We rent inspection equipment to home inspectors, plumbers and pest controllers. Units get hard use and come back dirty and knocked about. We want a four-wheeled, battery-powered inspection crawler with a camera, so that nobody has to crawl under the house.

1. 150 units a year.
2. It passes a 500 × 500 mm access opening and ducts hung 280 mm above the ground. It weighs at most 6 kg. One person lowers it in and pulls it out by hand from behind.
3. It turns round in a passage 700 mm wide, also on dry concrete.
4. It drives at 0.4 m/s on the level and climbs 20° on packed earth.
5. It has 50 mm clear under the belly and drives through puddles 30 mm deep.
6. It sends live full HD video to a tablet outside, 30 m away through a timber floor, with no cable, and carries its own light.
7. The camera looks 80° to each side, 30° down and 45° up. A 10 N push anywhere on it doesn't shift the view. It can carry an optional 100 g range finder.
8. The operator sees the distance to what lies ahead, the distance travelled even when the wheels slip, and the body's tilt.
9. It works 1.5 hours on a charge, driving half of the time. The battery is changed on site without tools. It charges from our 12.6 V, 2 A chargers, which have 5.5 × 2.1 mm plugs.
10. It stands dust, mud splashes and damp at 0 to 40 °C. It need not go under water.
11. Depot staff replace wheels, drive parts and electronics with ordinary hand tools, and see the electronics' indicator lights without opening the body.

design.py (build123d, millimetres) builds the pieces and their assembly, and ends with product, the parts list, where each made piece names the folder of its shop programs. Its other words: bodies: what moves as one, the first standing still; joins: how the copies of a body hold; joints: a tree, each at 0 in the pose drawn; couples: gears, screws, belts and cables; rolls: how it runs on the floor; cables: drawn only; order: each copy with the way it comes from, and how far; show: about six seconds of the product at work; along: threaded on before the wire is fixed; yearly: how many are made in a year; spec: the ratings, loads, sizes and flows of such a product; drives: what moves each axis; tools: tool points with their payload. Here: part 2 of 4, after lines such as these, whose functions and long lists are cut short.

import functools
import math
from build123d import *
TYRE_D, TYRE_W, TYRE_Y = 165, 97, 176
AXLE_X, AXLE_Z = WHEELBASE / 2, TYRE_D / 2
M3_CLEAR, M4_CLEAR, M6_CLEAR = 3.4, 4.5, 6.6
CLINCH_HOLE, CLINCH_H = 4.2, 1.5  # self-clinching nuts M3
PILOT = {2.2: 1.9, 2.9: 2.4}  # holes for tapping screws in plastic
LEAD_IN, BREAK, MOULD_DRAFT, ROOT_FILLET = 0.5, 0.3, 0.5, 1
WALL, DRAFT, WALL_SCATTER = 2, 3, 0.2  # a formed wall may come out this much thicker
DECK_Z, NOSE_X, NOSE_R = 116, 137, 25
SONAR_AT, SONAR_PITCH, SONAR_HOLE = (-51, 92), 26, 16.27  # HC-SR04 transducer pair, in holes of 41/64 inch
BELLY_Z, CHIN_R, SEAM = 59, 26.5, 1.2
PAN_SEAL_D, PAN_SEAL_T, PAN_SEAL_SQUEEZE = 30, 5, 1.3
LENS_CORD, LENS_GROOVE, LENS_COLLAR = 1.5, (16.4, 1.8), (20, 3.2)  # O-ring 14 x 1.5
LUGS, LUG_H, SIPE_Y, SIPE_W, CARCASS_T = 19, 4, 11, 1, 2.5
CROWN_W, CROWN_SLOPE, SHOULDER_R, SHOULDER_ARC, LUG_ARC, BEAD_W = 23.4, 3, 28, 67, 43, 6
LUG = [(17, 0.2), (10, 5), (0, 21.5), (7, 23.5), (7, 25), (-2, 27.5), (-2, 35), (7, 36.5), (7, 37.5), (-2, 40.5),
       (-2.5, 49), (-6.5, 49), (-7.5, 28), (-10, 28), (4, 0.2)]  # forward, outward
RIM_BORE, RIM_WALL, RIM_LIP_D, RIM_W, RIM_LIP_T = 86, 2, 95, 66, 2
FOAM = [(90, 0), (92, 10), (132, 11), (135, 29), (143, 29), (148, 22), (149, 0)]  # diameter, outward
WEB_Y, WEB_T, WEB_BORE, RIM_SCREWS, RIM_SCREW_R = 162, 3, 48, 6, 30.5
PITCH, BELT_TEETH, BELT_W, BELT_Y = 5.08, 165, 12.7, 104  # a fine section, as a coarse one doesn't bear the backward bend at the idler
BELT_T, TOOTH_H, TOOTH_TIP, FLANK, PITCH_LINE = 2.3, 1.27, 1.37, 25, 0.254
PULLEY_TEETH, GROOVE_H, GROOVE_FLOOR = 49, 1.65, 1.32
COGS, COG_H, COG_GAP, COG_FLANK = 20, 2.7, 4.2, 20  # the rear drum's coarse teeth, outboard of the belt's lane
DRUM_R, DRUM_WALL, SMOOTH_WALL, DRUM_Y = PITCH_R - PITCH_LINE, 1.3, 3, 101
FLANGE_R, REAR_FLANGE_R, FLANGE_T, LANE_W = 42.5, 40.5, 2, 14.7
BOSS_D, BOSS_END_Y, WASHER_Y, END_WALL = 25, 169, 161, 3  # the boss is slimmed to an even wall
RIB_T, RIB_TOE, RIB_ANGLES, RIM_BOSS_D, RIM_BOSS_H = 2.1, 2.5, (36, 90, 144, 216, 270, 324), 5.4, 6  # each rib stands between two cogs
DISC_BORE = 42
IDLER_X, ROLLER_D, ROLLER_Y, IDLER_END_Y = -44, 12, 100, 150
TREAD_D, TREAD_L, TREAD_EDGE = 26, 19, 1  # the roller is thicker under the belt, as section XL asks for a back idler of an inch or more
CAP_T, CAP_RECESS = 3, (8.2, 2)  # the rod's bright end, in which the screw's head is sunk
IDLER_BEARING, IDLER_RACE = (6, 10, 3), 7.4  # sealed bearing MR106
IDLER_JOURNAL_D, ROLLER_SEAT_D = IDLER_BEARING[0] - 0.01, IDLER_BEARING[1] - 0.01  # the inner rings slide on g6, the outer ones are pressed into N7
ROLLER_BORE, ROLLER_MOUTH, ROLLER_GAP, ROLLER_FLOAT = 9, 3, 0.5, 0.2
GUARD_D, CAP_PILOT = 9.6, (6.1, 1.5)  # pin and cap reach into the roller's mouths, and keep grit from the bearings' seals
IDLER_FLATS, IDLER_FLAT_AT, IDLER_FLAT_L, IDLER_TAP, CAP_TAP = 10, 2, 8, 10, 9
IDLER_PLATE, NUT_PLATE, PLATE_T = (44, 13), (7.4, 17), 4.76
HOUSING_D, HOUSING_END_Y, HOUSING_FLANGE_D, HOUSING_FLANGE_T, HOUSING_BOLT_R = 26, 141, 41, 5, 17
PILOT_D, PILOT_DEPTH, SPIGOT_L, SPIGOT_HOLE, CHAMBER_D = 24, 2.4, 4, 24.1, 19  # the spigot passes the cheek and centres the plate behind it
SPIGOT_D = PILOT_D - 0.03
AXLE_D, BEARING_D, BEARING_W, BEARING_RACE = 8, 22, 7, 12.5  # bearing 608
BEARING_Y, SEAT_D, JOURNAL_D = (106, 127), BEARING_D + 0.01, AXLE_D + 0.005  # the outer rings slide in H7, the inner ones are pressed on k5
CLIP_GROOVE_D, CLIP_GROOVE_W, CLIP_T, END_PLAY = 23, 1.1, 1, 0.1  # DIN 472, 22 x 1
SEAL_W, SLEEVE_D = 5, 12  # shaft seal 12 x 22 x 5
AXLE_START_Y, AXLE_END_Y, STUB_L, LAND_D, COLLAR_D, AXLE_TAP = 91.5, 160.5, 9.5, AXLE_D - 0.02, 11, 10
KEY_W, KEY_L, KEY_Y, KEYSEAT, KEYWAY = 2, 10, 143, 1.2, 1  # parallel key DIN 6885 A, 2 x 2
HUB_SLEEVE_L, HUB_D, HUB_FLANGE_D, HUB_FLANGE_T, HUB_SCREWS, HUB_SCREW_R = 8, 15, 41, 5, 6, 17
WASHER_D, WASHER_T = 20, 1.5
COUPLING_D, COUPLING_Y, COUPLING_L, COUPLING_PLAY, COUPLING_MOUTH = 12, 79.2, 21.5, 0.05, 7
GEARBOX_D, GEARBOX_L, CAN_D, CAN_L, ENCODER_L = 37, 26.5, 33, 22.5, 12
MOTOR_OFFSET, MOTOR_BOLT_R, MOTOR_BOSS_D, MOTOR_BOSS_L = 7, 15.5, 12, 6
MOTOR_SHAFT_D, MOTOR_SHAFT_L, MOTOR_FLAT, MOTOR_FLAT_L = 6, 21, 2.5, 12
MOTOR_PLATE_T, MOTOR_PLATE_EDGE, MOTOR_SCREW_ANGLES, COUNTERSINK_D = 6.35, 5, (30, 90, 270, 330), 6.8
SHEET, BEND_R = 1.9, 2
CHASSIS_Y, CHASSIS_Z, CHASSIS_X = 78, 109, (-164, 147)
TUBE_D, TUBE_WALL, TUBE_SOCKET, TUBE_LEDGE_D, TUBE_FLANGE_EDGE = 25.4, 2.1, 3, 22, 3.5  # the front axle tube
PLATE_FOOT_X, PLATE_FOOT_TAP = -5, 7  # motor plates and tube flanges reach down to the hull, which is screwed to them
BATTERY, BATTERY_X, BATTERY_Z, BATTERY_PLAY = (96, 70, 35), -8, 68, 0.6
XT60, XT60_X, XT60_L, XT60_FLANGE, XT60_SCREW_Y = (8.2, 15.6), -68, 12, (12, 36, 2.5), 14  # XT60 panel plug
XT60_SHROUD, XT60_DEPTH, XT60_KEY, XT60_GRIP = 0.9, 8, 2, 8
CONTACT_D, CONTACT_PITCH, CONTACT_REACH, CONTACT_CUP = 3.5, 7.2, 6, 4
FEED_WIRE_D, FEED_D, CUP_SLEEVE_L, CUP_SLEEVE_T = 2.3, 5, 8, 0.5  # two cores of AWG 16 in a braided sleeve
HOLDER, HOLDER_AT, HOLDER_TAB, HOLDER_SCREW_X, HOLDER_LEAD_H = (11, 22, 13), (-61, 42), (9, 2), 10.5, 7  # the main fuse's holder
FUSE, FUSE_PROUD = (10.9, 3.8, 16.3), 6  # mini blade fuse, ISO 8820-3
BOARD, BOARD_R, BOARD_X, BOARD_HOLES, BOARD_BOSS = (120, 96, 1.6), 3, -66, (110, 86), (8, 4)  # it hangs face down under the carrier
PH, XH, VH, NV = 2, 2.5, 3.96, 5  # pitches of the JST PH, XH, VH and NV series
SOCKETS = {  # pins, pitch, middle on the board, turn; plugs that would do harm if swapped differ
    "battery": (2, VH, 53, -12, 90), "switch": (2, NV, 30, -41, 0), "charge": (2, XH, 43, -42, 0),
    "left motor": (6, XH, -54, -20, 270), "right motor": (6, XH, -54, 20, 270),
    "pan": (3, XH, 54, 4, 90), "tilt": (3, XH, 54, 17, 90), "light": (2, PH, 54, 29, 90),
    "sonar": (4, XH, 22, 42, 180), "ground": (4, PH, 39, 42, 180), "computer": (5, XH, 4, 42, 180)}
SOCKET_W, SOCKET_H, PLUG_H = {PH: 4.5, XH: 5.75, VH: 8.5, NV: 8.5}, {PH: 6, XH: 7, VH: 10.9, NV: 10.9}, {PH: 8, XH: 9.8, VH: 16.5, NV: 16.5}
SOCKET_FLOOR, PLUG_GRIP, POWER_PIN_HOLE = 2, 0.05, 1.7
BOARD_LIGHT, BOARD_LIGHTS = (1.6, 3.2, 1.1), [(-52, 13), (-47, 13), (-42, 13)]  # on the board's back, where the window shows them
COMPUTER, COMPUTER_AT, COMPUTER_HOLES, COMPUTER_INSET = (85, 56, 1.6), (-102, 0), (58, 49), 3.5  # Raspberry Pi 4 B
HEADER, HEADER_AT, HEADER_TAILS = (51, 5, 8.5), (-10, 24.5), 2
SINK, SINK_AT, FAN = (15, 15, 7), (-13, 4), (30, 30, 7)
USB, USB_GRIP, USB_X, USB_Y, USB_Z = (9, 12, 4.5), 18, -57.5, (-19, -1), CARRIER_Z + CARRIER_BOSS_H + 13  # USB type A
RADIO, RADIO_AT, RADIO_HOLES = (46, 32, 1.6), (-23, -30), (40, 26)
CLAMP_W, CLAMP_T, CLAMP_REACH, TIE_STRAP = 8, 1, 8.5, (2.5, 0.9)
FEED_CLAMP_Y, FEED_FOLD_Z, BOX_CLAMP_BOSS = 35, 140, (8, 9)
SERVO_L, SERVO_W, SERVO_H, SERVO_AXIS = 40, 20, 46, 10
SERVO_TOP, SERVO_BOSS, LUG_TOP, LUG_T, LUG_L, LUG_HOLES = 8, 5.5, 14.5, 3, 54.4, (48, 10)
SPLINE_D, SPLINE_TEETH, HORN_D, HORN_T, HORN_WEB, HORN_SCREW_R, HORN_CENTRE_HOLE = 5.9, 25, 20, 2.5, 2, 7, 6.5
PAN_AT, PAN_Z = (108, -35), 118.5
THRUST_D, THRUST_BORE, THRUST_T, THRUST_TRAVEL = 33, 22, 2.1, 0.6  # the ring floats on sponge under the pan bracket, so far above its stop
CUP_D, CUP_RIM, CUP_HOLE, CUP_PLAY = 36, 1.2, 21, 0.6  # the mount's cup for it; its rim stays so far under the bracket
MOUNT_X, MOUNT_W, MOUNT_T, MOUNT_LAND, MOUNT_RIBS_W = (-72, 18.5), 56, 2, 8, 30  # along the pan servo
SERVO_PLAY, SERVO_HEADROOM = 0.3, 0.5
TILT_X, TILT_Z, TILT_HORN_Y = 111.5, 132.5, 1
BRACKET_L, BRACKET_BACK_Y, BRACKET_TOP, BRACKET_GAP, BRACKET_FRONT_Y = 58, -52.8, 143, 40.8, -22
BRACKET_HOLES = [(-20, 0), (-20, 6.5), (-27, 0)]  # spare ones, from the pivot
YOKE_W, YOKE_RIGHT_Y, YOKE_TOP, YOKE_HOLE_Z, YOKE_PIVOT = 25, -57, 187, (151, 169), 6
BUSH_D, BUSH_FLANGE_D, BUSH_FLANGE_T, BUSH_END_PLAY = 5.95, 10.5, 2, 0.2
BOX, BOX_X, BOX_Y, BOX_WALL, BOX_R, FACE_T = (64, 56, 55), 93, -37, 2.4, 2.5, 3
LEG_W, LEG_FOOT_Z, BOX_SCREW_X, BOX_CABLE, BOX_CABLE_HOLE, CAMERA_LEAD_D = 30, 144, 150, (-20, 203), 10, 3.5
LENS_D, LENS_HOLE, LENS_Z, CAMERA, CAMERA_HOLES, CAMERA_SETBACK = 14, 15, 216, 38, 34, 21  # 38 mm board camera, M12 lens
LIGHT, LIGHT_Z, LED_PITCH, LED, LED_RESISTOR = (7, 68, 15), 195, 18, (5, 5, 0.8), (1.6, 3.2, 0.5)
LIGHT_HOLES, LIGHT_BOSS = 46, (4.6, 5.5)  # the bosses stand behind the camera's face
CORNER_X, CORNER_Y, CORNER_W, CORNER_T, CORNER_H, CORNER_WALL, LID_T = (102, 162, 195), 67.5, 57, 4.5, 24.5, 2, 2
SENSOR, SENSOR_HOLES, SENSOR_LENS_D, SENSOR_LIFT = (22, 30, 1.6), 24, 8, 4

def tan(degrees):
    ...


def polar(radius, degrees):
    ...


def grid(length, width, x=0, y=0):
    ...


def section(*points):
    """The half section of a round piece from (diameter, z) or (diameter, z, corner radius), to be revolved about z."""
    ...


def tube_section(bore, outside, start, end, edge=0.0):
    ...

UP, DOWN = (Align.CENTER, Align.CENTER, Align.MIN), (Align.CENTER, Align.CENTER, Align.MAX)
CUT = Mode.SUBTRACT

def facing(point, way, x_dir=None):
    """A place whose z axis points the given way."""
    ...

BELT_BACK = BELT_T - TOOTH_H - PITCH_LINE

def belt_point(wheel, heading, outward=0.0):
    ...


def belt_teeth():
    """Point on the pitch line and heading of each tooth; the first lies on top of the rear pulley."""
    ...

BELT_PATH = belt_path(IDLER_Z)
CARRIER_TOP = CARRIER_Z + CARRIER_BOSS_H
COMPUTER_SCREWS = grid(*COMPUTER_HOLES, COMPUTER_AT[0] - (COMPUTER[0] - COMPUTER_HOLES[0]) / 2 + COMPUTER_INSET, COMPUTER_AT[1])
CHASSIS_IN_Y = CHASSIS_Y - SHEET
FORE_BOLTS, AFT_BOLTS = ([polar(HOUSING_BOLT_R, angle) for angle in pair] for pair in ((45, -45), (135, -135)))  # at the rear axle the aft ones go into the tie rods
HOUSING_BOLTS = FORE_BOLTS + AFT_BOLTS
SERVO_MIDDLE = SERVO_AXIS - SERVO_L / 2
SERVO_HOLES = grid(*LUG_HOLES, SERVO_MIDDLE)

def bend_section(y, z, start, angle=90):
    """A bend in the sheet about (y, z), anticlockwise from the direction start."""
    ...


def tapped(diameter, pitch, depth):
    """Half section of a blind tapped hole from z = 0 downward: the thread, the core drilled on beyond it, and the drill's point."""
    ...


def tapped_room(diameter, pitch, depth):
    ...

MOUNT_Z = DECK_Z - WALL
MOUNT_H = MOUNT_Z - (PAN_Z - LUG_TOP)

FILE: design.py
THRUST_Z = PAN_Z - THRUST_T
PAN_SEAL_Z = THRUST_Z - PAN_SEAL_T + PAN_SEAL_SQUEEZE


def make_servo_mount():
    """Bonded under the shell's deck, which its ribs stiffen. Its cup rises through the deck, locates it there and seats the thrust ring,
    so that neither the deck's wall nor the glue line has a part in the pan axis's fits. Its origin lies on that axis, in the bonded face; x runs along the servo."""
    (far, near), window = MOUNT_X, (SERVO_L + 2 * SERVO_PLAY, SERVO_W + 2 * SERVO_PLAY)
    knee = 2 * SERVO_MIDDLE - near
    roof, floor, stop, rim = (z - MOUNT_Z for z in (PAN_Z - SERVO_TOP + SERVO_HEADROOM, PAN_SEAL_Z, THRUST_Z - THRUST_TRAVEL, PAN_Z - CUP_RIM))
    with BuildPart() as mount:
        with BuildSketch():
            with Locations(((far + near + MOUNT_LAND) / 2, 0)):
                RectangleRounded(near + MOUNT_LAND - far, MOUNT_W, 5)
        extrude(amount=-MOUNT_T)
        with BuildSketch(Plane.XZ):
            Polygon((near, 0), (far, 0), (far, -MOUNT_T), (knee, -MOUNT_H), (near, -MOUNT_H), align=None)
        extrude(amount=MOUNT_RIBS_W / 2, both=True)
        revolve(section((0, roof), (CUP_D, roof), (CUP_D, rim - LEAD_IN), (CUP_D - 2 * LEAD_IN, rim), (0, rim)))
        revolve(section((0, roof), (CUP_HOLE, roof), (CUP_HOLE, floor), (PAN_SEAL_D + CUP_PLAY, floor), (PAN_SEAL_D + CUP_PLAY, stop),
                        (THRUST_D + CUP_PLAY, stop), (THRUST_D + CUP_PLAY, rim), (0, rim)), mode=CUT)
        with BuildSketch(Plane.XY.offset(roof)):
            with Locations((SERVO_MIDDLE, 0)):
                RectangleRounded(*window, 1)
        extrude(amount=-MOUNT_H, mode=CUT)
        with BuildSketch():
            with Locations(((far + knee) / 2 + 2, 0)):
                RectangleRounded(knee - far - 6, window[1], 3)
        extrude(amount=-MOUNT_H, mode=CUT)
        with Locations(*[(x, y, -MOUNT_H) for x, y in SERVO_HOLES]):  # for heat-set inserts M3
            Cylinder(2, 6, align=UP, mode=CUT)
    return mount.part


def make_control_board():
    with BuildPart() as board:
        with BuildSketch():
            RectangleRounded(*BOARD[:2], BOARD_R)
            with Locations(*grid(*BOARD_HOLES)):
                Circle(3.2 / 2, mode=CUT)
            for pins, pitch, x, y, turn in (SOCKETS["battery"], SOCKETS["switch"]):
                with Locations(Pos(x, y) * Rot(Z=turn)), GridLocations(pitch, 0, pins, 1):
                    Circle(POWER_PIN_HOLE / 2, mode=CUT)
        extrude(amount=BOARD[2])
    return board.part


# ================================================================ Drive; these pieces lie along z, which points outboard
MOTOR_FACE_Y = CHASSIS_IN_Y - MOTOR_PLATE_T
REAR_TIE_L = 2 * MOTOR_FACE_Y
TUBE_L, TUBE_SEAT_D, PLATE_FOOT = 2 * (MOTOR_FACE_Y + TUBE_SOCKET), TUBE_D + 0.1, AXLE_Z - BELLY_Z - WALL
MOTOR_SCREWS = [(MOTOR_OFFSET + polar(MOTOR_BOLT_R, a)[0], polar(MOTOR_BOLT_R, a)[1]) for a in MOTOR_SCREW_ANGLES]
FOOT_HOLES = [facing((PLATE_FOOT_X, k * PLATE_FOOT, MOTOR_PLATE_T / 2), (0, k, 0)) for k in (1, -1)]  # in both edges, so that one plate serves left and right
HOUSING_L = HOUSING_END_Y - CHASSIS_Y
HUB_Y = BEARING_Y[1] + BEARING_W
SEAT_Z, CLIP_Z = BEARING_Y[0] - CHASSIS_Y, HUB_Y + END_PLAY - CHASSIS_Y
AXLE_L, STUB_D = AXLE_END_Y - AXLE_START_Y, MOTOR_SHAFT_D - 0.01
HUB_L, HUB_FACE = WASHER_Y - HUB_Y, WEB_Y - END_WALL - HUB_Y
HUB_BOLTS = [polar(HUB_SCREW_R, 360 * (k + 0.5) / HUB_SCREWS) for k in range(HUB_SCREWS)]
IDLER_FOOT_Y = CHASSIS_Y + PLATE_T
IDLER_STEP, ROLLER_L = ROLLER_Y - IDLER_FOOT_Y, IDLER_END_Y - ROLLER_Y - 2 * ROLLER_GAP
IDLER_BEARING_Y = (ROLLER_Y + ROLLER_GAP + ROLLER_MOUTH, IDLER_END_Y - ROLLER_GAP - ROLLER_MOUTH - IDLER_BEARING[2])
ROLLER_SEAT_L, CAP_REACH = ROLLER_MOUTH + IDLER_BEARING[2], ROLLER_GAP + ROLLER_MOUTH - ROLLER_FLOAT
IDLER_L = IDLER_END_Y - CAP_REACH + CAP_PILOT[1] - IDLER_FOOT_Y


def footed_outline(edge, foot_end, nose):
    """A plate round the housing's bolts and the point nose, with a foot on each edge that reaches forward to foot_end."""
    upper = [nose, (foot_end, PLATE_FOOT - edge), (AFT_BOLTS[0][0], PLATE_FOOT - edge)]
    with BuildSketch() as outline:
        Polygon(*upper, *[(x, -y) for x, y in upper[::-1]], align=None)
        offset(amount=edge)
    return outline.sketch


def motor_plate_outline():
    return footed_outline(MOTOR_PLATE_EDGE, MOTOR_OFFSET, MOTOR_SCREWS[0])


def make_motor_plate():
    """The gearbox's boss and the housing's spigot sit in bores on one axis."""
    with BuildPart() as plate:
        extrude(motor_plate_outline(), MOTOR_PLATE_T)
        with Locations((0, 0, MOTOR_PLATE_T)):
            CounterBoreHole(MOTOR_BOSS_D / 2, PILOT_D / 2, PILOT_DEPTH)
            with Locations(*MOTOR_SCREWS):
                CounterSinkHole(M3_CLEAR / 2, COUNTERSINK_D / 2, counter_sink_angle=90)
            with Locations(*FORE_BOLTS):  # M3
                Hole(3 / 2)
            with Locations(*AFT_BOLTS):
                Hole(M3_CLEAR / 2)
        for place in FOOT_HOLES:
            add(place * tapped_room(3, 0.5, PLATE_FOOT_TAP), mode=CUT)
    return plate.part


def tube_flange_outline():
    return footed_outline(TUBE_FLANGE_EDGE, PLATE_FOOT_X + 3, FORE_BOLTS[0])


def make_tube_flange():
    """Its outer face, pilot and threads are cut after welding. The chamfer round its edge leads it in between the chassis's cheeks."""
    with BuildPart() as flange:
        extrude(tube_flange_outline(), MOTOR_PLATE_T)
        with Locations((0, 0, MOTOR_PLATE_T)):
            CounterBoreHole(TUBE_LEDGE_D / 2, PILOT_D / 2, PILOT_DEPTH)
        chamfer(flange.faces().sort_by(Axis.Z)[-1].edges(), LEAD_IN)
        Cylinder(TUBE_SEAT_D / 2, TUBE_SOCKET, align=UP, mode=CUT)
        with Locations(*HOUSING_BOLTS):  # M3
            Hole(3 / 2)
        for place in FOOT_HOLES:
            add(place * tapped_room(3, 0.5, PLATE_FOOT_TAP), mode=CUT)
    return flange.part


def make_axle_tube():
    """It joins the front cartridges, and keeps the open channel of the chassis from twisting."""
    with BuildPart() as tube:
        revolve(tube_section(TUBE_D - 2 * TUBE_WALL, TUBE_D, 0, TUBE_L))
    return tube.part


def make_housing():
    edge = LEAD_IN
    with BuildPart() as housing:
        revolve(section(
            (CHAMBER_D, -SPIGOT_L), (SPIGOT_D - 2 * edge, -SPIGOT_L), (SPIGOT_D, edge - SPIGOT_L), (SPIGOT_D, 0), (HOUSING_FLANGE_D, 0),
            (HOUSING_FLANGE_D, HOUSING_FLANGE_T), (HOUSING_D, HOUSING_FLANGE_T), (HOUSING_D, HOUSING_L - edge), (HOUSING_D - 2 * edge, HOUSING_L),
            (SEAT_D + 2 * edge, HOUSING_L), (SEAT_D, HOUSING_L - edge), (SEAT_D, SEAT_Z), (CHAMBER_D, SEAT_Z)))
        revolve(tube_section(0, CLIP_GROOVE_D, CLIP_Z, CLIP_Z + CLIP_GROOVE_W), mode=CUT)
        with Locations(*[(x, y, HOUSING_FLANGE_T) for x, y in HOUSING_BOLTS]):
            Hole(M3_CLEAR / 2)
    return housing.part


def axle_profile():
    """(diameter, z) from the stub outward. Each bearing is pressed on from its own end, over a land that it clears, up to the collar."""
    edge, (inner, outer) = LEAD_IN, (y - AXLE_START_Y for y in BEARING_Y)
    return [(STUB_D - 2 * edge, 0), (STUB_D, edge), (STUB_D, STUB_L), (LAND_D - 2 * edge, STUB_L), (LAND_D, STUB_L + edge), (LAND_D, inner), (JOURNAL_D, inner + edge),
            (JOURNAL_D, inner + BEARING_W), (COLLAR_D, inner + BEARING_W), (COLLAR_D, outer), (JOURNAL_D, outer), (JOURNAL_D, outer + BEARING_W - edge),
            (LAND_D, outer + BEARING_W), (LAND_D, AXLE_L - edge), (LAND_D - 2 * edge, AXLE_L)]


def make_axle():
    with BuildPart() as axle:
        revolve(section((0, 0), *axle_profile(), (0, AXLE_L)))
        revolve(Pos(Z=AXLE_L) * tapped(4, 0.7, AXLE_TAP), mode=CUT)
        with Locations((-MOTOR_FLAT, 0, 0)):  # the stub has the section of the motor's shaft
            Box(AXLE_D, AXLE_D, STUB_L, align=(Align.MAX, Align.CENTER, Align.MIN), mode=CUT)
        with BuildSketch(Plane((KEYSEAT - AXLE_D / 2, 0, KEY_Y - AXLE_START_Y), x_dir=(0, 0, 1), z_dir=(-1, 0, 0))):
            SlotOverall(KEY_L, KEY_W)
        extrude(amount=KEY_W, mode=CUT)
    return axle.part


def make_hub():
    """The wheel screw clamps it against the outer bearing, metal on metal; the pulley is screwed to its flange."""
    edge, back = LEAD_IN, HUB_FACE - HUB_FLANGE_T
    with BuildPart() as hub:
        revolve(section((AXLE_D, 0), (SLEEVE_D - 2 * edge, 0), (SLEEVE_D, edge), (SLEEVE_D, HUB_SLEEVE_L), (HUB_D, HUB_SLEEVE_L), (HUB_D, back), (HUB_FLANGE_D, back),
                        (HUB_FLANGE_D, HUB_FACE), (WASHER_D, HUB_FACE), (WASHER_D, HUB_L - edge), (WASHER_D - 2 * edge, HUB_L), (AXLE_D, HUB_L)))
        revolve(section((0, 0), (AXLE_D + 0.6, 0), (AXLE_D, 0.3), (0, 0.3)), mode=CUT)
        Box(AXLE_D / 2 + KEYWAY, KEY_W + 0.02, HUB_L, align=(Align.MIN, Align.CENTER, Align.MIN), mode=CUT)
        with Locations(*[(x, y, HUB_FACE) for x, y in HUB_BOLTS]):  # M3
            Hole(3 / 2, HUB_FLANGE_T)
    return hub.part


COUPLING_BORE, COUPLING_FLAT = MOTOR_SHAFT_D + COUPLING_PLAY, MOTOR_FLAT + COUPLING_PLAY / 2


def make_coupling():
    """A greased steel sleeve whose D-shaped bore drives by the flats. It floats between the ends of the two flats, so it puts no side load on the gearbox."""
    with BuildPart() as coupling:
        revolve(tube_section(0, COUPLING_D, 0, COUPLING_L, LEAD_IN))
        with BuildSketch():
            Circle(COUPLING_BORE / 2)
            with Locations((-COUPLING_FLAT, 0)):
                Rectangle(COUPLING_D, COUPLING_D, align=(Align.MAX, Align.CENTER), mode=CUT)
        extrude(amount=COUPLING_L, mode=CUT)
        for end in (Pos(Z=COUPLING_L), Rot(X=180)):
            revolve(end * section((0, 0), (COUPLING_MOUTH, 0), (0, -COUPLING_MOUTH / 2)), mode=CUT)
    return coupling.part


ROOT_R, LANE_END, WEB_Z = DRUM_R - COG_H - DRUM_WALL, FLANGE_T + LANE_W, WEB_Y - DRUM_Y
FLANGE_SEAT_D, FLUTE_AT, FLUTE_R = 2 * (DRUM_R - GROOVE_H) - 0.4, ROOT_R - 1.8, 2.8


def drafted(diameter, length, draft=MOULD_DRAFT):
    """A moulded diameter so far on; a negative length widens it."""
    return diameter - 2 * length * tan(draft)


def pulley_teeth(radius, count, height, floor, flank):
    with BuildSketch() as teeth:
        Circle(radius)
        with PolarLocations(radius - height, count):
            depth = height + 1
            mouth = floor / 2 + depth * tan(flank)
            Polygon((0, -floor / 2), (depth, -mouth), (depth, mouth), (0, floor / 2), align=None, mode=CUT)
    return teeth.sketch

def make_pulley(flanged):
    """A drum that carries the belt at its open end and the rim on its closed one. Beyond the belt's lane it has a low flange and cogs at the rear, a high flange and a smooth wall at the front.
    The teeth have their true size in the middle of the belt's lane."""
    washer, end, floor = WASHER_Y - DRUM_Y, BOSS_END_Y - DRUM_Y, WEB_Z - END_WALL
    spigot, grow = WEB_BORE - 0.3, LANE_W / 2 * tan(MOULD_DRAFT)
    edge, start = 2 * (FLANGE_R if flanged else REAR_FLANGE_R), LANE_END + FLANGE_T
    flange = [(0, LANE_END), (edge, LANE_END), (edge, start - LEAD_IN), (edge - 2 * LEAD_IN, start)]
    heel = HUB_FLANGE_D / 2 + LEAD_IN
    with BuildPart() as rib:  # gussets over the drum's whole depth carry the belt's pull from the wall to the hub's flange
        with BuildSketch(Plane.XY.offset(floor)):
            Polygon(*[(x, k * RIB_T / 2) for x, k in ((heel, 1), (heel, -1), (ROOT_R + 0.7, -1), (ROOT_R + 0.7, 1))], align=None)
        extrude(amount=floor - FLANGE_T, dir=(0, 0, -1), taper=MOULD_DRAFT)
        split(bisect_by=Plane((ROOT_R - RIB_TOE, 0, FLANGE_T), z_dir=(floor - FLANGE_T, 0, ROOT_R - RIB_TOE - heel - LEAD_IN)))
    with BuildPart() as pulley:
        with BuildSketch(Plane.XY.offset(LANE_END)):
            add(pulley_teeth(DRUM_R + grow, PULLEY_TEETH, GROOVE_H, GROOVE_FLOOR, FLANK))
        extrude(amount=LANE_W if flanged else LANE_END, dir=(0, 0, -1), taper=MOULD_DRAFT)
        if flanged:
            drum = 2 * (ROOT_R + SMOOTH_WALL)
            revolve(section(*flange, (drum, start, ROOT_FILLET), (drafted(drum, WEB_Z - start, 2 * MOULD_DRAFT), WEB_Z), (0, WEB_Z)))
            Cylinder(FLANGE_SEAT_D / 2, FLANGE_T, align=UP)
        else:
            revolve(section(*flange, (0, start)))
            with BuildSketch(Plane.XY.offset(start)):
                add(pulley_teeth(DRUM_R, COGS, COG_H, COG_GAP, COG_FLANK))
            extrude(amount=WEB_Z - start, taper=MOULD_DRAFT)
            with BuildSketch():  # the cogs are cored out from inside
                with PolarLocations(FLUTE_AT, COGS, 180 / COGS):
                    Circle(FLUTE_R)
            extrude(amount=floor - 7, taper=2 * MOULD_DRAFT, mode=CUT)
        revolve(section((0, 0), (2 * ROOT_R, 0), (drafted(2 * ROOT_R, floor, 2 * MOULD_DRAFT), floor, ROOT_FILLET), (0, floor)), mode=CUT)
        revolve(section((spigot, WEB_Z), (spigot, WEB_Z + WEB_T - LEAD_IN), (spigot - 2 * LEAD_IN, WEB_Z + WEB_T), (spigot - 4, WEB_Z + WEB_T), (spigot - 4, WEB_Z)))
        revolve(section((0, WEB_Z), (BOSS_D, WEB_Z), (drafted(BOSS_D, end - WEB_Z), end), (0, end)))
        revolve(section((0, floor), (WASHER_D + 0.1 + 2 * LEAD_IN, floor), (WASHER_D + 0.1, floor + LEAD_IN), (WASHER_D + 0.1, washer), (WASHER_D + 0.6, washer), (WASHER_D + 1, end), (0, end)), mode=CUT)
        with BuildSketch(Plane.XY.offset(floor)):  # bosses for the rim's screws, each tied to the wall
            with PolarLocations(RIM_SCREW_R, RIM_SCREWS):
                Circle(RIM_BOSS_D / 2)
                Rectangle(ROOT_R - RIM_SCREW_R + 0.2, 2, align=(Align.MIN, Align.CENTER))
        extrude(amount=RIM_BOSS_H, dir=(0, 0, -1), taper=1)
        with Locations(*[Rot(Z=angle) for angle in RIB_ANGLES]):
            add(rib.part)
        with BuildSketch(Plane.XY.offset(WEB_Z)):
            with PolarLocations(RIM_SCREW_R, RIM_SCREWS):
                Circle(PILOT[2.9] / 2)
        extrude(amount=END_WALL + 7, dir=(0, 0, -1), taper=-MOULD_DRAFT, mode=CUT)
        with Locations(*[(x, y, WEB_Z) for x, y in HUB_BOLTS]):
            Hole(3.2 / 2, END_WALL)
    return pulley.part


def make_pulley_flange():
    """The front pulley's inner flange is a ring of its own, so that the teeth draw from the mould."""
    with BuildPart() as flange:
        with BuildSketch():
            Circle(FLANGE_R)
            Circle(FLANGE_SEAT_D / 2 + 0.05, mode=CUT)
        extrude(amount=FLANGE_T)
    return flange.part


def make_pulley_disc():
    """Cemented into the drum's mouth on the toes of the ribs, it keeps the belt's lane round."""
    with BuildPart() as disc:
        with BuildSketch():
            Circle(ROOT_R - 0.1)
            Circle(DISC_BORE / 2, mode=CUT)
        extrude(amount=FLANGE_T)
    return disc.part


def idler_profile():
    """(diameter, z) from the foot's shoulder outward: the guard, the shoulder for the inner ring, and the journal."""
    seat = IDLER_BEARING_Y[0] - IDLER_FOOT_Y
    return [(ROLLER_D, IDLER_STEP), (GUARD_D, IDLER_STEP), (GUARD_D, seat - ROLLER_GAP), (IDLER_RACE, seat - ROLLER_GAP), (IDLER_RACE, seat),
            (IDLER_JOURNAL_D, seat), (IDLER_JOURNAL_D, IDLER_L - BREAK), (IDLER_JOURNAL_D - 2 * BREAK, IDLER_L)]


def make_idler_pin():
    with BuildPart() as idler:
        revolve(section((0, 0), (ROLLER_D - 2 * LEAD_IN, 0), (ROLLER_D, LEAD_IN), *idler_profile(), (0, IDLER_L)))
        revolve(Rot(X=180) * tapped(6, 1, IDLER_TAP), mode=CUT)
        revolve(Pos(Z=IDLER_L) * tapped(4, 0.7, CAP_TAP), mode=CUT)
        with Locations(*[(k * (IDLER_FLATS + ROLLER_D) / 2, 0, IDLER_FLAT_AT) for k in (1, -1)]):
            Box(ROLLER_D, ROLLER_D, IDLER_FLAT_L, align=UP, mode=CUT)
    return idler.part


def idler_plate_outline():
    with BuildSketch() as outline:
        RectangleRounded(*IDLER_PLATE, 3)
        Circle(M6_CLEAR / 2, mode=CUT)
    return outline.sketch


def make_idler_plate():
    """A pair clamps the chassis's cheek, and spreads the idler's load in it."""
    with BuildPart() as plate:
        extrude(idler_plate_outline(), PLATE_T)
    return plate.part


ROLLER_SEAT = [(ROLLER_SEAT_D + 2 * BREAK, 0), (ROLLER_SEAT_D, -BREAK), (ROLLER_SEAT_D, -ROLLER_SEAT_L)]  # (diameter, z) from either end


def roller_profile():
    """(diameter, z) from the hull outward: the tread, whose chamfer leads it in under the belt, and the slim rod."""
    return [(TREAD_D - 2 * TREAD_EDGE, 0), (TREAD_D, TREAD_EDGE), (TREAD_D, TREAD_L - TREAD_EDGE), (TREAD_D - 2 * TREAD_EDGE, TREAD_L),
            (ROLLER_D, TREAD_L), (ROLLER_D, ROLLER_L - BREAK), (ROLLER_D - 2 * BREAK, ROLLER_L)]


def make_idler_roller():
    """It runs on a sealed ball bearing at each end, and carries the belt's back on its tread."""
    with BuildPart() as roller:
        revolve(section((ROLLER_BORE, 0), *roller_profile(), (ROLLER_BORE, ROLLER_L)))
        for end in (Pos(Z=ROLLER_L), Rot(X=180)):
            revolve(end * section((0, 0), *ROLLER_SEAT, (0, -ROLLER_SEAT_L)), mode=CUT)
    return roller.part


def cap_profile():
    """(diameter, z) from the nose, which keeps the outer bearing's inner ring on the pin, to the rim."""
    return [(IDLER_RACE, 0), (IDLER_RACE, ROLLER_GAP), (GUARD_D, ROLLER_GAP), (GUARD_D, CAP_REACH), (ROLLER_D, CAP_REACH)]


def make_idler_cap():
    """The screw clamps it on the pin's end, and leaves the bearings their float."""
    top = CAP_REACH + CAP_T
    with BuildPart() as cap:
        revolve(section((0, 0), *cap_profile(), (ROLLER_D, top - 2 * LEAD_IN), (ROLLER_D - 4 * LEAD_IN, top), (0, top)))
        with Locations((0, 0, top)):
            CounterBoreHole(M4_CLEAR / 2, CAP_RECESS[0] / 2, CAP_RECESS[1])
        Cylinder(CAP_PILOT[0] / 2, CAP_PILOT[1], align=UP, mode=CUT)
    return cap.part


# ================================================================ Head
BRACKET_X = TILT_X + SERVO_MIDDLE
EAR_Y = TILT_HORN_Y - LUG_TOP - LUG_T
BRACKET_BENDS = (BRACKET_BACK_Y + SHEET + BEND_R - PAN_AT[1], EAR_Y - SHEET - BEND_R - PAN_AT[1])
HORN_SCREWS = [polar(HORN_SCREW_R, 90 * k) for k in range(4)]
TILT_ABOVE_BEND = TILT_Z - PAN_Z - SHEET - BEND_R
EAR_HOLES = [(TILT_X - PAN_AT[0] + x, EAR_Y - PAN_AT[1], TILT_Z - PAN_Z + z) for x, z in SERVO_HOLES]


def bracket_floor():
    """In (x, y) from the pan axis."""
    (back, front), middle = BRACKET_BENDS, BRACKET_X - PAN_AT[0]
    with BuildSketch() as floor:
        with Locations((middle, (back + front) / 2)):
            Rectangle(BRACKET_L, front - back)
        with Locations((middle, BRACKET_FRONT_Y - PAN_AT[1] + 5)):
            RectangleRounded(BRACKET_GAP, 10, 1, mode=CUT)
        Circle(HORN_CENTRE_HOLE / 2, mode=CUT)
        with Locations(Rot(Z=45)), Locations(*HORN_SCREWS):
            Circle(M3_CLEAR / 2, mode=CUT)
    return floor.sketch


def bracket_wall(ears):
    """The back wall with the pivot, or the two ears for the servo's lugs, in (x from the pan axis, height above the bend)."""
    middle, height, pivot = BRACKET_X - PAN_AT[0], BRACKET_TOP - TILT_Z + TILT_ABOVE_BEND, (TILT_X - PAN_AT[0], TILT_ABOVE_BEND)
    with BuildSketch() as wall:
        with Locations((middle, height / 2)):
            Rectangle(BRACKET_L, height)
            if ears:
                Rectangle(BRACKET_GAP, height, mode=CUT)
        fillet(wall.vertices().group_by(Axis.Y)[-1], 2)
        if not ears:
            with Locations(pivot):
                Circle(CLINCH_HOLE / 2, mode=CUT)
                with Locations(*BRACKET_HOLES):
                    Circle(M3_CLEAR / 2, mode=CUT)
    return wall.sketch


def make_pan_bracket():
    (back, front), middle, rise = BRACKET_BENDS, BRACKET_X - PAN_AT[0], SHEET + BEND_R
    with BuildPart() as bracket:
        extrude(bracket_floor(), SHEET)
        with BuildSketch(Plane.YZ.offset(middle)):
            add(bend_section(back, rise, 180))
            add(bend_section(front, rise, 270))
        extrude(amount=BRACKET_L / 2, both=True)
        with Locations((middle, front, 0)):
            Box(BRACKET_GAP, 2 * rise, rise, align=(Align.CENTER, Align.MIN, Align.MIN), mode=CUT)
        for y, ears in ((back - BEND_R, False), (front + rise, True)):
            with BuildSketch(Plane((0, y, rise), x_dir=(1, 0, 0), z_dir=(0, -1, 0))):
                add(bracket_wall(ears))
            extrude(amount=SHEET)
        with Locations(*[facing(point, (0, 1, 0)) for point in EAR_HOLES]):
            Hole(M3_CLEAR / 2, SHEET)
    return bracket.part


NUT_PLATE_HOLES = [(0, k * LUG_HOLES[1] / 2) for k in (-1, 1)]


def nut_plate_outline():
    with BuildSketch() as outline:
        RectangleRounded(*NUT_PLATE, 1.5)
    return outline.sketch


def make_nut_plate():
    """Behind each ear of the bracket, where a spanner has no room."""
    with BuildPart() as plate:
        extrude(nut_plate_outline(), PLATE_T)
        with Locations(*[(x, y, PLATE_T) for x, y in NUT_PLATE_HOLES]):  # M3
            Hole(3 / 2)
    return plate.part


YOKE_BENDS = (YOKE_RIGHT_Y + SHEET + BEND_R, TILT_HORN_Y - BEND_R)
YOKE_LEG = YOKE_TOP - SHEET - BEND_R - TILT_Z


def yoke_top():
    right, left = YOKE_BENDS
    with BuildSketch() as top:
        with Locations((0, (right + left) / 2)):
            Rectangle(YOKE_W, left - right)
        with Locations((0, left - 6), (0, right + 6)):
            Circle(M3_CLEAR / 2, mode=CUT)
    return top.sketch


def yoke_leg(centre_hole):
    """In (x, z) from the tilt axis. Both legs have the same holes; the camera box is bolted to the right one."""
    with BuildSketch() as leg:
        Rectangle(YOKE_W, YOKE_LEG, align=(Align.CENTER, Align.MIN))
        Circle(YOKE_W / 2)
        Circle(centre_hole / 2, mode=CUT)
        with Locations(*HORN_SCREWS, *[(0, z - TILT_Z) for z in YOKE_HOLE_Z]):
            Circle(M3_CLEAR / 2, mode=CUT)
    return leg.sketch


def make_yoke():
    right, left = YOKE_BENDS
    with BuildPart() as yoke:
        with BuildSketch(Plane.XY.offset(YOKE_LEG + BEND_R)):
            add(yoke_top())
        extrude(amount=SHEET)
        with BuildSketch(Plane.YZ):
            add(bend_section(left, YOKE_LEG, 0))
            add(bend_section(right, YOKE_LEG, 90))
        extrude(amount=YOKE_W / 2, both=True)
        for y, hole in ((YOKE_RIGHT_Y + SHEET, YOKE_PIVOT), (TILT_HORN_Y + SHEET, HORN_CENTRE_HOLE)):
            with BuildSketch(Plane.XZ.offset(-y)):
                add(yoke_leg(hole))
            extrude(amount=SHEET)
    return yoke.part


BUSH_L = BRACKET_BACK_Y - YOKE_RIGHT_Y + BUSH_END_PLAY
BUSH_BORE = 3.1


def make_pivot_bush():
    top = BUSH_L + BUSH_FLANGE_T
    with BuildPart() as bush:
        revolve(section((BUSH_BORE, 0), (BUSH_D - 0.6, 0), (BUSH_D, 0.3), (BUSH_D, BUSH_L), (BUSH_FLANGE_D, BUSH_L),
                        (BUSH_FLANGE_D, top - LEAD_IN), (BUSH_FLANGE_D - 2 * LEAD_IN, top), (BUSH_BORE, top)))
    return bush.part


def make_thrust_ring():
    """The pan seal holds it lightly against the bracket, where it shuts the way in round the horn. A knock on the head tips it down onto the step in the mount's cup."""
    with BuildPart() as ring:
        revolve(tube_section(THRUST_BORE, THRUST_D, 0, THRUST_T, BREAK))
    return ring.part


def make_pan_seal():
    """The thrust ring's spring and seal."""
    with BuildPart() as ring:
        Cylinder(PAN_SEAL_D / 2, PAN_SEAL_T, align=UP)
        Hole(THRUST_BORE / 2)
    return ring.part


BOX_Z = YOKE_TOP + BOX[2] / 2
FACE_X = BOX_X + BOX[0]
BOX_RIGHT_Y = BOX_Y - BOX[1] / 2
NUT_POCKET, NUT_H = 5.8, 2.4
BOX_CLAMP = facing((BOX_WALL + BOX_CLAMP_BOSS[1], 0, BOX_CABLE[1] + CLAMP_REACH - BOX_Z), (1, 0, 0), (0, 1, 0))  # the top of the boss, in the box


def make_camera_box():
    """Open at the front, with a leg that lies on the yoke. Its origin is the middle of its back."""
    length, width, height = BOX[0] - FACE_T, BOX[1], BOX[2]
    with BuildPart() as box:
        with BuildSketch(Plane.YZ) as outline:
            Rectangle(width, height)
            fillet(outline.vertices().group_by(Axis.Y)[-1], BOX_R)
        extrude(amount=length)
        with BuildSketch(Plane.YZ):
            Polygon(*[(y - BOX_Y, z - BOX_Z) for y, z in ((BOX_RIGHT_Y, LEG_FOOT_Z), (YOKE_RIGHT_Y, LEG_FOOT_Z), (YOKE_RIGHT_Y, YOKE_TOP), (BOX_RIGHT_Y, YOKE_TOP))], align=None)
        extrude(amount=LEG_W)
        with BuildSketch(Plane.YZ.offset(BOX_WALL)):
            RectangleRounded(width - 2 * BOX_WALL, height - 2 * BOX_WALL, 1)
        extrude(amount=length, mode=CUT)
        for z in YOKE_HOLE_Z:
            place = facing((TILT_X - BOX_X, -width / 2, z - BOX_Z), (0, -1, 0), (1, 0, 0))
            with BuildSketch(Plane(place)):
                RegularPolygon(NUT_POCKET / 2, 6, major_radius=False)
            extrude(amount=-NUT_H, mode=CUT)
            with Locations(place):
                Hole(M3_CLEAR / 2, YOKE_RIGHT_Y - BOX_RIGHT_Y)
        with Locations((BOX_SCREW_X - BOX_X, 0, height / 2)):
            CounterSinkHole(1.6, 2.8, BOX_WALL, 90)
        with Locations(facing((0, BOX_CABLE[0] - BOX_Y, BOX_CABLE[1] - BOX_Z), (-1, 0, 0))):
            Hole(BOX_CABLE_HOLE / 2, BOX_WALL)
        with Locations(BOX_CLAMP):  # a boss, ribbed to the roof, for the heat-set insert M3 of the lead's P-clip
            Cylinder(BOX_CLAMP_BOSS[0] / 2, BOX_CLAMP_BOSS[1], align=DOWN)
            Box(BOX_WALL, (height - BOX_WALL) / 2 - BOX_CLAMP.position.Z, BOX_CLAMP_BOSS[1], align=(Align.CENTER, Align.MIN, Align.MAX))
            Cylinder(2, 6, align=DOWN, mode=CUT)
    return box.part


FACE_PLACE = facing((FACE_X, BOX_Y, BOX_Z), (1, 0, 0), (0, 1, 0))
CAMERA_SCREWS = grid(CAMERA_HOLES, CAMERA_HOLES, 0, LENS_Z - BOX_Z)
LIGHT_SCREWS = [(k * LIGHT_HOLES / 2, LIGHT_Z - BOX_Z) for k in (1, -1)]


def make_camera_face():
    """Its origin is the middle of its front; z points forward and y up."""
    width, height = BOX[1:]
    inside = (width - 2 * BOX_WALL - 0.4, height - 2 * BOX_WALL - 0.4)
    with BuildPart() as face:
        with BuildSketch() as outline:
            Rectangle(width, height)
            fillet(outline.vertices().group_by(Axis.Y)[-1], BOX_R)
        extrude(amount=-FACE_T)
        chamfer(face.faces().sort_by(Axis.Z)[-1].edges(), 0.8)
        with BuildSketch(Plane.XY.offset(-FACE_T)):  # the lip that locates it in the box
            RectangleRounded(*inside, 1.5)
            Rectangle(inside[0] - 3.6, inside[1] - 3.6, mode=CUT)
        extrude(amount=-4)
        chamfer(face.faces().sort_by(Axis.Z)[0].outer_wire().edges(), LEAD_IN)
        with Locations((0, height / 2 - BOX_WALL, -FACE_T)):
            Box(10, 8, 8, align=(Align.CENTER, Align.MAX, Align.MAX))
        with Locations(facing((0, height / 2, BOX_SCREW_X - FACE_X), (0, 1, 0))):
            Hole(PILOT[2.9] / 2, BOX_WALL + 8)
        with Locations(*[(x, y, -FACE_T) for x, y in CAMERA_SCREWS]):
            Cylinder(3, CAMERA_SETBACK - FACE_T, align=DOWN)
        with Locations(*[(x, y, -CAMERA_SETBACK) for x, y in CAMERA_SCREWS]):
            Cylinder(PILOT[2.2] / 2, 7, align=UP, mode=CUT)
        with Locations(*[(x, y, -FACE_T) for x, y in LIGHT_SCREWS]):
            Cylinder(LIGHT_BOSS[0] / 2, LIGHT_BOSS[1], align=DOWN)
        with Locations(*[(x, y, 0) for x, y in LIGHT_SCREWS]):  # blind, so that the box stays shut
            Cylinder(PILOT[2.2] / 2, 7, align=DOWN, mode=CUT)
        with Locations((0, LENS_Z - BOX_Z, -FACE_T)):  # the collar with the O-ring's groove
            Cylinder(LENS_COLLAR[0] / 2, LENS_COLLAR[1], align=DOWN)
            Cylinder(LENS_GROOVE[0] / 2, LENS_GROOVE[1], align=DOWN, mode=CUT)
            with Locations((0, 0, -LENS_GROOVE[1])):
                Cone(LENS_HOLE / 2, LENS_GROOVE[0] / 2, 1, align=DOWN, mode=CUT)
        with Locations((0, LENS_Z - BOX_Z)):
            CounterSinkHole(LENS_HOLE / 2, LENS_HOLE / 2 + 1.5, FACE_T + LENS_COLLAR[1], 90)
    return face.part


# ================================================================ Bought units
def tyre_arcs(inset, shoulder_arc=None):
    """Crown, shoulder and sidewall in (y, radius), from the middle of the tread outward."""
    start = (0, TYRE_D / 2 - LUG_H - inset)
    with BuildLine() as arcs:
        crown = PolarLine(start, CROWN_W, -CROWN_SLOPE)
        shoulder = JernArc(crown @ 1, crown % 1, SHOULDER_R - inset, -(shoulder_arc or SHOULDER_ARC))
        if not shoulder_arc:
            turned = CROWN_SLOPE + SHOULDER_ARC
            radius = ((shoulder @ 1).Y - RIM_LIP_D / 2 - inset) / (1 + math.cos(math.radians(turned)))
            JernArc(shoulder @ 1, shoulder % 1, radius, turned - 180)
    return arcs.wire()


def tyre_ring(arcs, *closing):
    """A ring about y from half a section: the arcs, and the corners that close them."""
    ends = sorted((arcs @ 0, arcs @ 1), key=lambda p: p.X)
    with BuildPart() as ring:
        with BuildSketch(Plane.YZ):
            with BuildLine():
                add(arcs)
                Polyline(ends[1], *closing, ends[0])
            make_face()
            mirror(about=Plane.YZ)
        revolve(axis=Axis.Y)
    return ring.part


SEAT_R, BEAD_Y = RIM_BORE / 2 + RIM_WALL, RIM_W / 2 - RIM_LIP_T


def tyre_hollow():
    arcs, bead = tyre_arcs(CARCASS_T), BEAD_Y - BEAD_W
    half = [*[((arcs @ t).X, (arcs @ t).Y) for t in (0.35, 0.55, 0.75, 0.87, 1)], (bead, RIM_LIP_D / 2 + CARCASS_T), (bead, SEAT_R)]
    with BuildPart() as hollow:
        with BuildSketch(Plane.YZ):
            Polygon(*[(-y, r) for y, r in half], *half[::-1], align=None)
        revolve(axis=Axis.Y)
    return hollow.part


def make_tyre():
    """Along y. The chevron's halves stand half a pitch apart."""
    with BuildPart() as lug:
        with BuildSketch(Plane.XY.offset(TYRE_D / 2 + 1)):
            Polygon(*LUG[::-1], align=None)
            with Locations((0, SIPE_Y)):
                Rectangle(TYRE_D, SIPE_W, mode=CUT)
        extrude(amount=-25, dir=(0, 0, 1))
        add(tyre_ring(tyre_arcs(-LUG_H, LUG_ARC), (TYRE_W / 2 - 9, TYRE_D / 2 - 17), (0, TYRE_D / 2 - 17)), mode=Mode.INTERSECT)
    halves = (lug.part, lug.part.mirror(Plane.XZ))
    with BuildPart() as tyre:
        add(tyre_ring(tyre_arcs(0), (BEAD_Y, RIM_LIP_D / 2), (BEAD_Y, SEAT_R), (0, SEAT_R)))
        add([halves[k % 2].rotate(Axis.Y, 180 * k / LUGS, transform=True) for k in range(2 * LUGS)])
        add(tyre_hollow(), mode=CUT)
    return tyre.part


def make_rim():
    """Its origin lies in the tyre's middle plane."""
    half, seat, web = RIM_W / 2, RIM_BORE + 2 * RIM_WALL, WEB_Y - TYRE_Y
    outboard, inboard, lip = drafted(RIM_BORE, half - web - WEB_T), drafted(RIM_BORE, half + web), half - 0.8 * RIM_LIP_T
    with BuildPart() as rim:
        revolve(section(
            (RIM_BORE, -half), (RIM_LIP_D, -half), (RIM_LIP_D, -lip), (seat, RIM_LIP_T - half), (seat, half - RIM_LIP_T), (RIM_LIP_D, lip),
            (RIM_LIP_D, half), (RIM_BORE + 2, half), (RIM_BORE, half - 1), (outboard, web + WEB_T, ROOT_FILLET), (WEB_BORE, web + WEB_T),
            (WEB_BORE, web + LEAD_IN), (WEB_BORE + 2 * LEAD_IN, web), (inboard, web, ROOT_FILLET)))
        with PolarLocations(RIM_SCREW_R, RIM_SCREWS):
            Hole(3.2 / 2)
    return rim.part


def make_tyre_foam():
    with BuildPart() as foam:
        revolve(section(*FOAM, *[(d, -z) for d, z in FOAM[-2:0:-1]]))
    return foam.part


def make_belt():
    """In (x, z), as it lies on the pulleys and the idler."""
    def loop(outward):
        with BuildSketch() as inside:
            with BuildLine():
                for wheel, after in zip(BELT_PATH, BELT_PATH[1:] + BELT_PATH[:1]):
                    ThreePointArc(*[belt_point(wheel, heading, outward) for heading in (wheel[2], (wheel[2] + wheel[3]) / 2, wheel[3])])
                    Line(belt_point(wheel, wheel[3], outward), belt_point(after, after[2], outward))
            make_face()
        return inside.sketch

    back, land = loop(BELT_BACK), loop(-PITCH_LINE)
    tip, root = TOOTH_TIP / 2, TOOTH_TIP / 2 + (TOOTH_H + PITCH_LINE) * tan(FLANK)
    with BuildPart() as belt:
        with BuildSketch(Plane.XZ):
            add(back)
            add(land, mode=CUT)
            with Locations(*[Pos(*point) * Rot(Z=heading) for point, heading in belt_teeth()]):
                Polygon((-root, 0), (root, 0), (tip, PITCH_LINE + TOOTH_H), (-tip, PITCH_LINE + TOOTH_H), align=None)
        extrude(amount=BELT_W / 2, both=True)
    return belt.part


def make_ring(bore, outside, width, edge=0.0):
    """A washer, a bearing's ring or an insert, standing on z = 0."""
    with BuildPart() as ring:
        revolve(tube_section(bore, outside, 0, width, edge))
    return ring.part


def make_circlip():
    with BuildPart() as clip:
        with BuildSketch():
            Circle(CLIP_GROOVE_D / 2)
            with Locations((0.5, 0)):
                Circle(CLIP_GROOVE_D / 2 - 2, mode=CUT)
            with Locations((CLIP_GROOVE_D / 2, 0)):
                Rectangle(8, 6, mode=CUT)
        extrude(amount=CLIP_T)
    return clip.part


def make_shaft_seal():
    with BuildPart() as seal:
        revolve(section((SEAT_D + 0.1, 0), (SEAT_D + 0.1, SEAL_W), (SLEEVE_D + 2, SEAL_W), (SLEEVE_D, 2), (SLEEVE_D, 1), (SLEEVE_D + 2.5, 1),
                        (SLEEVE_D + 4, SEAL_W - 1.2), (BEARING_D - 2.5, SEAL_W - 1.2), (BEARING_D - 2.5, 0)))
    return seal.part


def make_key():
    with BuildPart() as key:
        with BuildSketch(Plane((KEYSEAT - AXLE_D / 2, 0, 0), x_dir=(0, 0, 1), z_dir=(-1, 0, 0))):
            SlotOverall(KEY_L, KEY_W)
        extrude(amount=KEY_W)
    return key.part


def make_gearmotor():
    """Its face lies on z = 0, with the shaft at the origin."""
    with BuildPart() as motor:
        with Locations((MOTOR_OFFSET, 0)):
            Cylinder(GEARBOX_D / 2, GEARBOX_L, align=DOWN)
            Cylinder(CAN_D / 2, GEARBOX_L + CAN_L, align=DOWN)
            with Locations((0, 0, -GEARBOX_L - CAN_L)):
                Cylinder(CAN_D / 2 + 0.5, ENCODER_L, align=DOWN)
            with PolarLocations(MOTOR_BOLT_R, 6, 30):
                Hole(3 / 2, 5)
        Cylinder(MOTOR_BOSS_D / 2 - 0.01, MOTOR_BOSS_L, align=UP)
        with Locations((0, 0, MOTOR_BOSS_L)):
            Hole(MOTOR_SHAFT_D / 2 + 0.02, MOTOR_BOSS_L + 12)
    return motor.part


def make_gearmotor_shaft():
    with BuildPart() as shaft:
        revolve(tube_section(0, MOTOR_SHAFT_D, -11.9, MOTOR_SHAFT_L, 0.3))
        with Locations((-MOTOR_FLAT, 0, MOTOR_SHAFT_L)):
            Box(2, MOTOR_SHAFT_D, MOTOR_FLAT_L, align=(Align.MAX, Align.CENTER, Align.MAX), mode=CUT)
    return shaft.part


def spline_outline():
    with BuildSketch() as star:
        Polygon(*[polar(SPLINE_D / 2 - 0.25 * (k % 2), 180 * k / SPLINE_TEETH) for k in range(2 * SPLINE_TEETH)], align=None)
    return star.sketch


def make_servo():
    """The origin of the servo, its output and its horn is the middle of the horn's face."""
    with BuildPart() as servo:
        with BuildSketch(Plane.XY.offset(-SERVO_TOP)):
            with Locations((SERVO_MIDDLE, 0)):
                RectangleRounded(SERVO_L, SERVO_W, 1.5)
        extrude(amount=SERVO_TOP - SERVO_H)
        with BuildSketch(Plane.XY.offset(-LUG_TOP)):
            with Locations((SERVO_MIDDLE, 0)):
                RectangleRounded(LUG_L, SERVO_W - 1.5, 2)
            with Locations(*SERVO_HOLES):
                Circle(2, mode=CUT)
        extrude(amount=-LUG_T)
        with Locations((0, 0, -SERVO_BOSS)):
            Cylinder(6.5, SERVO_TOP - SERVO_BOSS, align=DOWN)
            Hole(SPLINE_D / 2 + 0.05, 10)
    return servo.part


def make_servo_output():
    with BuildPart() as output:
        with BuildSketch(Plane.XY.offset(-HORN_WEB)):
            add(spline_outline())
        extrude(amount=HORN_WEB - SERVO_BOSS)
        with Locations((0, 0, -SERVO_BOSS)):
            Cylinder(SPLINE_D / 2 + 0.02, 9.9, align=DOWN)
        with Locations((0, 0, -HORN_WEB)):
            Hole(3 / 2, 6)
    return output.part


def make_horn():
    with BuildPart() as horn:
        Cylinder(HORN_D / 2, HORN_T, align=DOWN)
        Cylinder(4.5, SERVO_BOSS - 0.5, align=DOWN)
        with BuildSketch(Plane.XY.offset(-HORN_WEB)):
            add(spline_outline())
        extrude(amount=-SERVO_BOSS, mode=CUT)
        Hole(3.2 / 2)
        with Locations(*HORN_SCREWS):
            Hole(3 / 2)
    return horn.part


def make_camera():
    """The front of its board lies on z = 0."""
    with BuildPart() as camera:
        with BuildSketch():
            RectangleRounded(CAMERA + 1, CAMERA + 1, 2)
            with Locations(*grid(CAMERA_HOLES, CAMERA_HOLES)):
                Circle(1.2, mode=CUT)
        extrude(amount=-1.6)
        Box(17, 17, 5, align=UP)
        tip = CAMERA_SETBACK - 0.8
        revolve(section((0, 0), (LENS_D - 1, 0), (LENS_D - 1, tip - 5), (LENS_D, tip - 5), (LENS_D, tip), (LENS_D - 2.5, tip), (7, tip - 1.8), (0, tip - 1.8)))
        with Locations((0, 0, tip - 6)):
            Sphere(5.5)
        with Locations((12, -10, -1.6)):
            Box(8, 5, 5, align=DOWN)
    return camera.part


def make_light_bar():
    """Three LEDs and their resistors on the front of a potted block; its back lies on z = 0."""
    depth, length, height = LIGHT
    with BuildPart() as bar:
        with BuildSketch():
            Rectangle(length - 4, height - 2)
            with Locations((length / 2 - 7, 0), (7 - length / 2, 0)):
                RectangleRounded(14, height, 2)
        extrude(amount=depth)
        with Locations((0, 0, depth)), GridLocations(LED_PITCH, 0, 3, 1):
            Box(*LED, align=UP)
        with Locations((0, 0, depth)), GridLocations(LED_PITCH, 0, 2, 1):
            Box(*LED_RESISTOR, align=UP)
        with GridLocations(LIGHT_HOLES, 0, 2, 1):
            Hole(2.4 / 2)
    return bar.part


def make_board_light():
    with BuildPart() as light:
        Box(*BOARD_LIGHT, align=UP)
    return light.part


SONAR_BOARD_X, SONAR_PLUG_Z = NOSE_X + NOSE_R - 6, 7
SONAR_CAN, SONAR_MESH = (16, 12), (12.8, 1.5)  # diameter, depth


def make_sonar():
    """The front of its board lies on z = 0."""
    with BuildPart() as sonar:
        Box(45, 20, 1.6, align=DOWN)
        with GridLocations(SONAR_PITCH, 0, 2, 1):
            Cylinder(SONAR_CAN[0] / 2, SONAR_CAN[1], align=UP)
            with Locations((0, 0, SONAR_CAN[1])):
                Hole(SONAR_MESH[0] / 2, SONAR_MESH[1])
        with Locations((0, SONAR_PLUG_Z, -1.6)):
            Box(12.4, 5.8, 7, align=DOWN)
    return sonar.part


def make_ground_sensor():
    """It looks down; the underside of its board lies on z = 0."""
    with BuildPart() as sensor:
        Box(*SENSOR, align=UP)
        Cylinder(SENSOR_LENS_D / 2, SENSOR_LIFT + CORNER_WALL - 0.5, align=DOWN)
        with Locations((0, SENSOR_HOLES / 2), (0, -SENSOR_HOLES / 2)):
            Hole(1.2)
        with Locations((7, -6, SENSOR[2])):
            Box(4, 8, 4, align=UP)
    return sensor.part

def make_computer():
    length, width, thick = COMPUTER
    with BuildPart() as computer:
        with BuildSketch():
            RectangleRounded(length, width, 3)
            with Locations(*[(x - COMPUTER_AT[0], y - COMPUTER_AT[1]) for x, y in COMPUTER_SCREWS]):
                Circle(2.7 / 2, mode=CUT)
        extrude(amount=thick)
        for x, y, size in ((36, USB_Y[0], (17, 14, 15.5)), (36, USB_Y[1], (17, 14, 15.5)), (34, 18, (21, 16, 13.5)),  # USB and Ethernet
                           (*HEADER_AT, HEADER), (*SINK_AT, SINK), (3, 4, (10, 15, 1.5)), (-31, -25, (9, 6, 3.2))):
            with Locations((x, y, thick)):
                Box(*size, align=UP)
        for x, y, size in ((*HEADER_AT, (*HEADER[:2], HEADER_TAILS)), (-35, 0, (12, 12, 1.4))):  # the header's solder tails, and the card holder
            with Locations((x, y)):
                Box(*size, align=DOWN)
        with Locations(*[(USB_X - COMPUTER_AT[0], y, USB_Z - CARRIER_TOP) for y in USB_Y]):
            Box(2 * USB[0], *USB[1:], mode=CUT)
    return computer.part


def make_fan():
    """Frame, spokes and hub; its blades aren't drawn."""
    with BuildPart() as fan:
        with BuildSketch():
            RectangleRounded(*FAN[:2], 3)
            Circle(FAN[0] / 2 - 1, mode=CUT)
            Circle(7)
        extrude(amount=FAN[2])
        with PolarLocations(0, 2, 45, 180):
            Box(FAN[0], 2, 1, align=UP)
    return fan.part


def make_usb_plug():
    with BuildPart() as plug:
        Box(*USB[:2], USB[2] + PLUG_GRIP, align=(Align.MAX, Align.CENTER, Align.CENTER))
        Box(USB_GRIP, 15, 7.5, align=(Align.MIN, Align.CENTER, Align.CENTER))
    return plug.part


def make_radio():
    with BuildPart() as radio:
        with BuildSketch():
            RectangleRounded(*RADIO[:2], 2)
            with Locations(*grid(*RADIO_HOLES)):
                Circle(1.2, mode=CUT)
        extrude(amount=RADIO[2])
        with Locations((0, 0, RADIO[2])):
            Box(26, 20, 3.5, align=UP)
            with Locations((RADIO[0] / 2 - 4, 0)):
                Box(8, 8, 4, align=UP)
    return radio.part


def make_battery():
    """Nine 18650 cells, nested five and four, with the protection board along one side. Its lead leaves the rear end."""
    with BuildPart() as battery:
        with BuildSketch():
            RectangleRounded(*BATTERY[:2], 5)
        extrude(amount=BATTERY[2])
        chamfer(battery.faces().sort_by(Axis.Z)[-1].edges(), 1)
    return battery.part


XT60_FLOOR = XT60_DEPTH - XT60_L


def xt60_outline(inset):
    """Two bevelled corners key it."""
    with BuildSketch() as outline:
        Rectangle(XT60[0] - 2 * inset, XT60[1] - 2 * inset)
        chamfer(outline.vertices().group_by(Axis.Y)[0], XT60_KEY - inset * tan(30))
    return outline.sketch


def make_battery_plug():
    """Its flange lies on z = 0, and its shroud stands beyond the pins."""
    with BuildPart() as plug:
        with BuildSketch():
            RectangleRounded(*XT60_FLANGE[:2], 4)
            with Locations((0, XT60_SCREW_Y), (0, -XT60_SCREW_Y)):
                Circle(3.2 / 2, mode=CUT)
        extrude(amount=XT60_FLANGE[2])
        extrude(xt60_outline(0), XT60_L, dir=(0, 0, -1))
        extrude(Pos(Z=XT60_FLOOR) * xt60_outline(XT60_SHROUD), XT60_DEPTH, dir=(0, 0, -1), mode=CUT)
        with GridLocations(0, CONTACT_PITCH, 1, 2):
            Hole(CONTACT_D / 2)
    return plug.part


def make_battery_contact():
    """A pin of the plug, with its solder cup above the flange."""
    with BuildPart() as contact:
        revolve(tube_section(0, CONTACT_D, XT60_FLOOR - CONTACT_REACH, XT60_FLANGE[2] + CONTACT_CUP, LEAD_IN))
    return contact.part


def make_cup_sleeve():
    """As it is shrunk over a solder cup and its wire, from the plug's flange up."""
    inside = [(CONTACT_D, 0), (CONTACT_D, CONTACT_CUP), (FEED_WIRE_D, CONTACT_CUP + 1), (FEED_WIRE_D, CUP_SLEEVE_L)]
    with BuildPart() as sleeve:
        revolve(section(*inside, *[(d + 2 * CUP_SLEEVE_T, z) for d, z in inside[::-1]]))
    return sleeve.part


def make_fuse_holder():
    """It stands on z = 0, with its tab toward +x; its leads leave both ends."""
    with BuildPart() as holder:
        with BuildSketch():
            RectangleRounded(*HOLDER[:2], 2)
        extrude(amount=HOLDER[2])
        with BuildSketch():
            with Locations((HOLDER_SCREW_X / 2, 0)):
                SlotCenterToCenter(HOLDER_SCREW_X, HOLDER_TAB[0])
            with Locations((HOLDER_SCREW_X, 0)):
                Circle(M3_CLEAR / 2, mode=CUT)
        extrude(amount=HOLDER_TAB[1])
        with Locations((0, 0, HOLDER[2])):
            Box(FUSE[1] - PLUG_GRIP, FUSE[0], FUSE[2] - FUSE_PROUD, align=DOWN, mode=CUT)
    return holder.part


def make_fuse():
    """Its top lies on z = 0; its blades aren't drawn apart."""
    with BuildPart() as fuse:
        Box(FUSE[1], FUSE[0], FUSE[2], align=DOWN)
    return fuse.part


def make_pack_plug():
    """The female XT60 on the pack's lead; its shoulder lies on z = 0."""
    with BuildPart() as plug:
        extrude(xt60_outline(0), XT60_GRIP, dir=(0, 0, -1))
        extrude(xt60_outline(XT60_SHROUD - PLUG_GRIP / 2), XT60_DEPTH - LEAD_IN, dir=(0, 0, 1))
        chamfer(plug.faces().sort_by(Axis.Z)[-1].edges(), LEAD_IN)
        with GridLocations(0, CONTACT_PITCH, 1, 2):
            Cylinder(CONTACT_D / 2, XT60_DEPTH, align=UP, mode=CUT)
    return plug.part


def socket_size(pins, pitch):
    return (pins + (pitch < VH)) * pitch - 0.1, SOCKET_W[pitch]
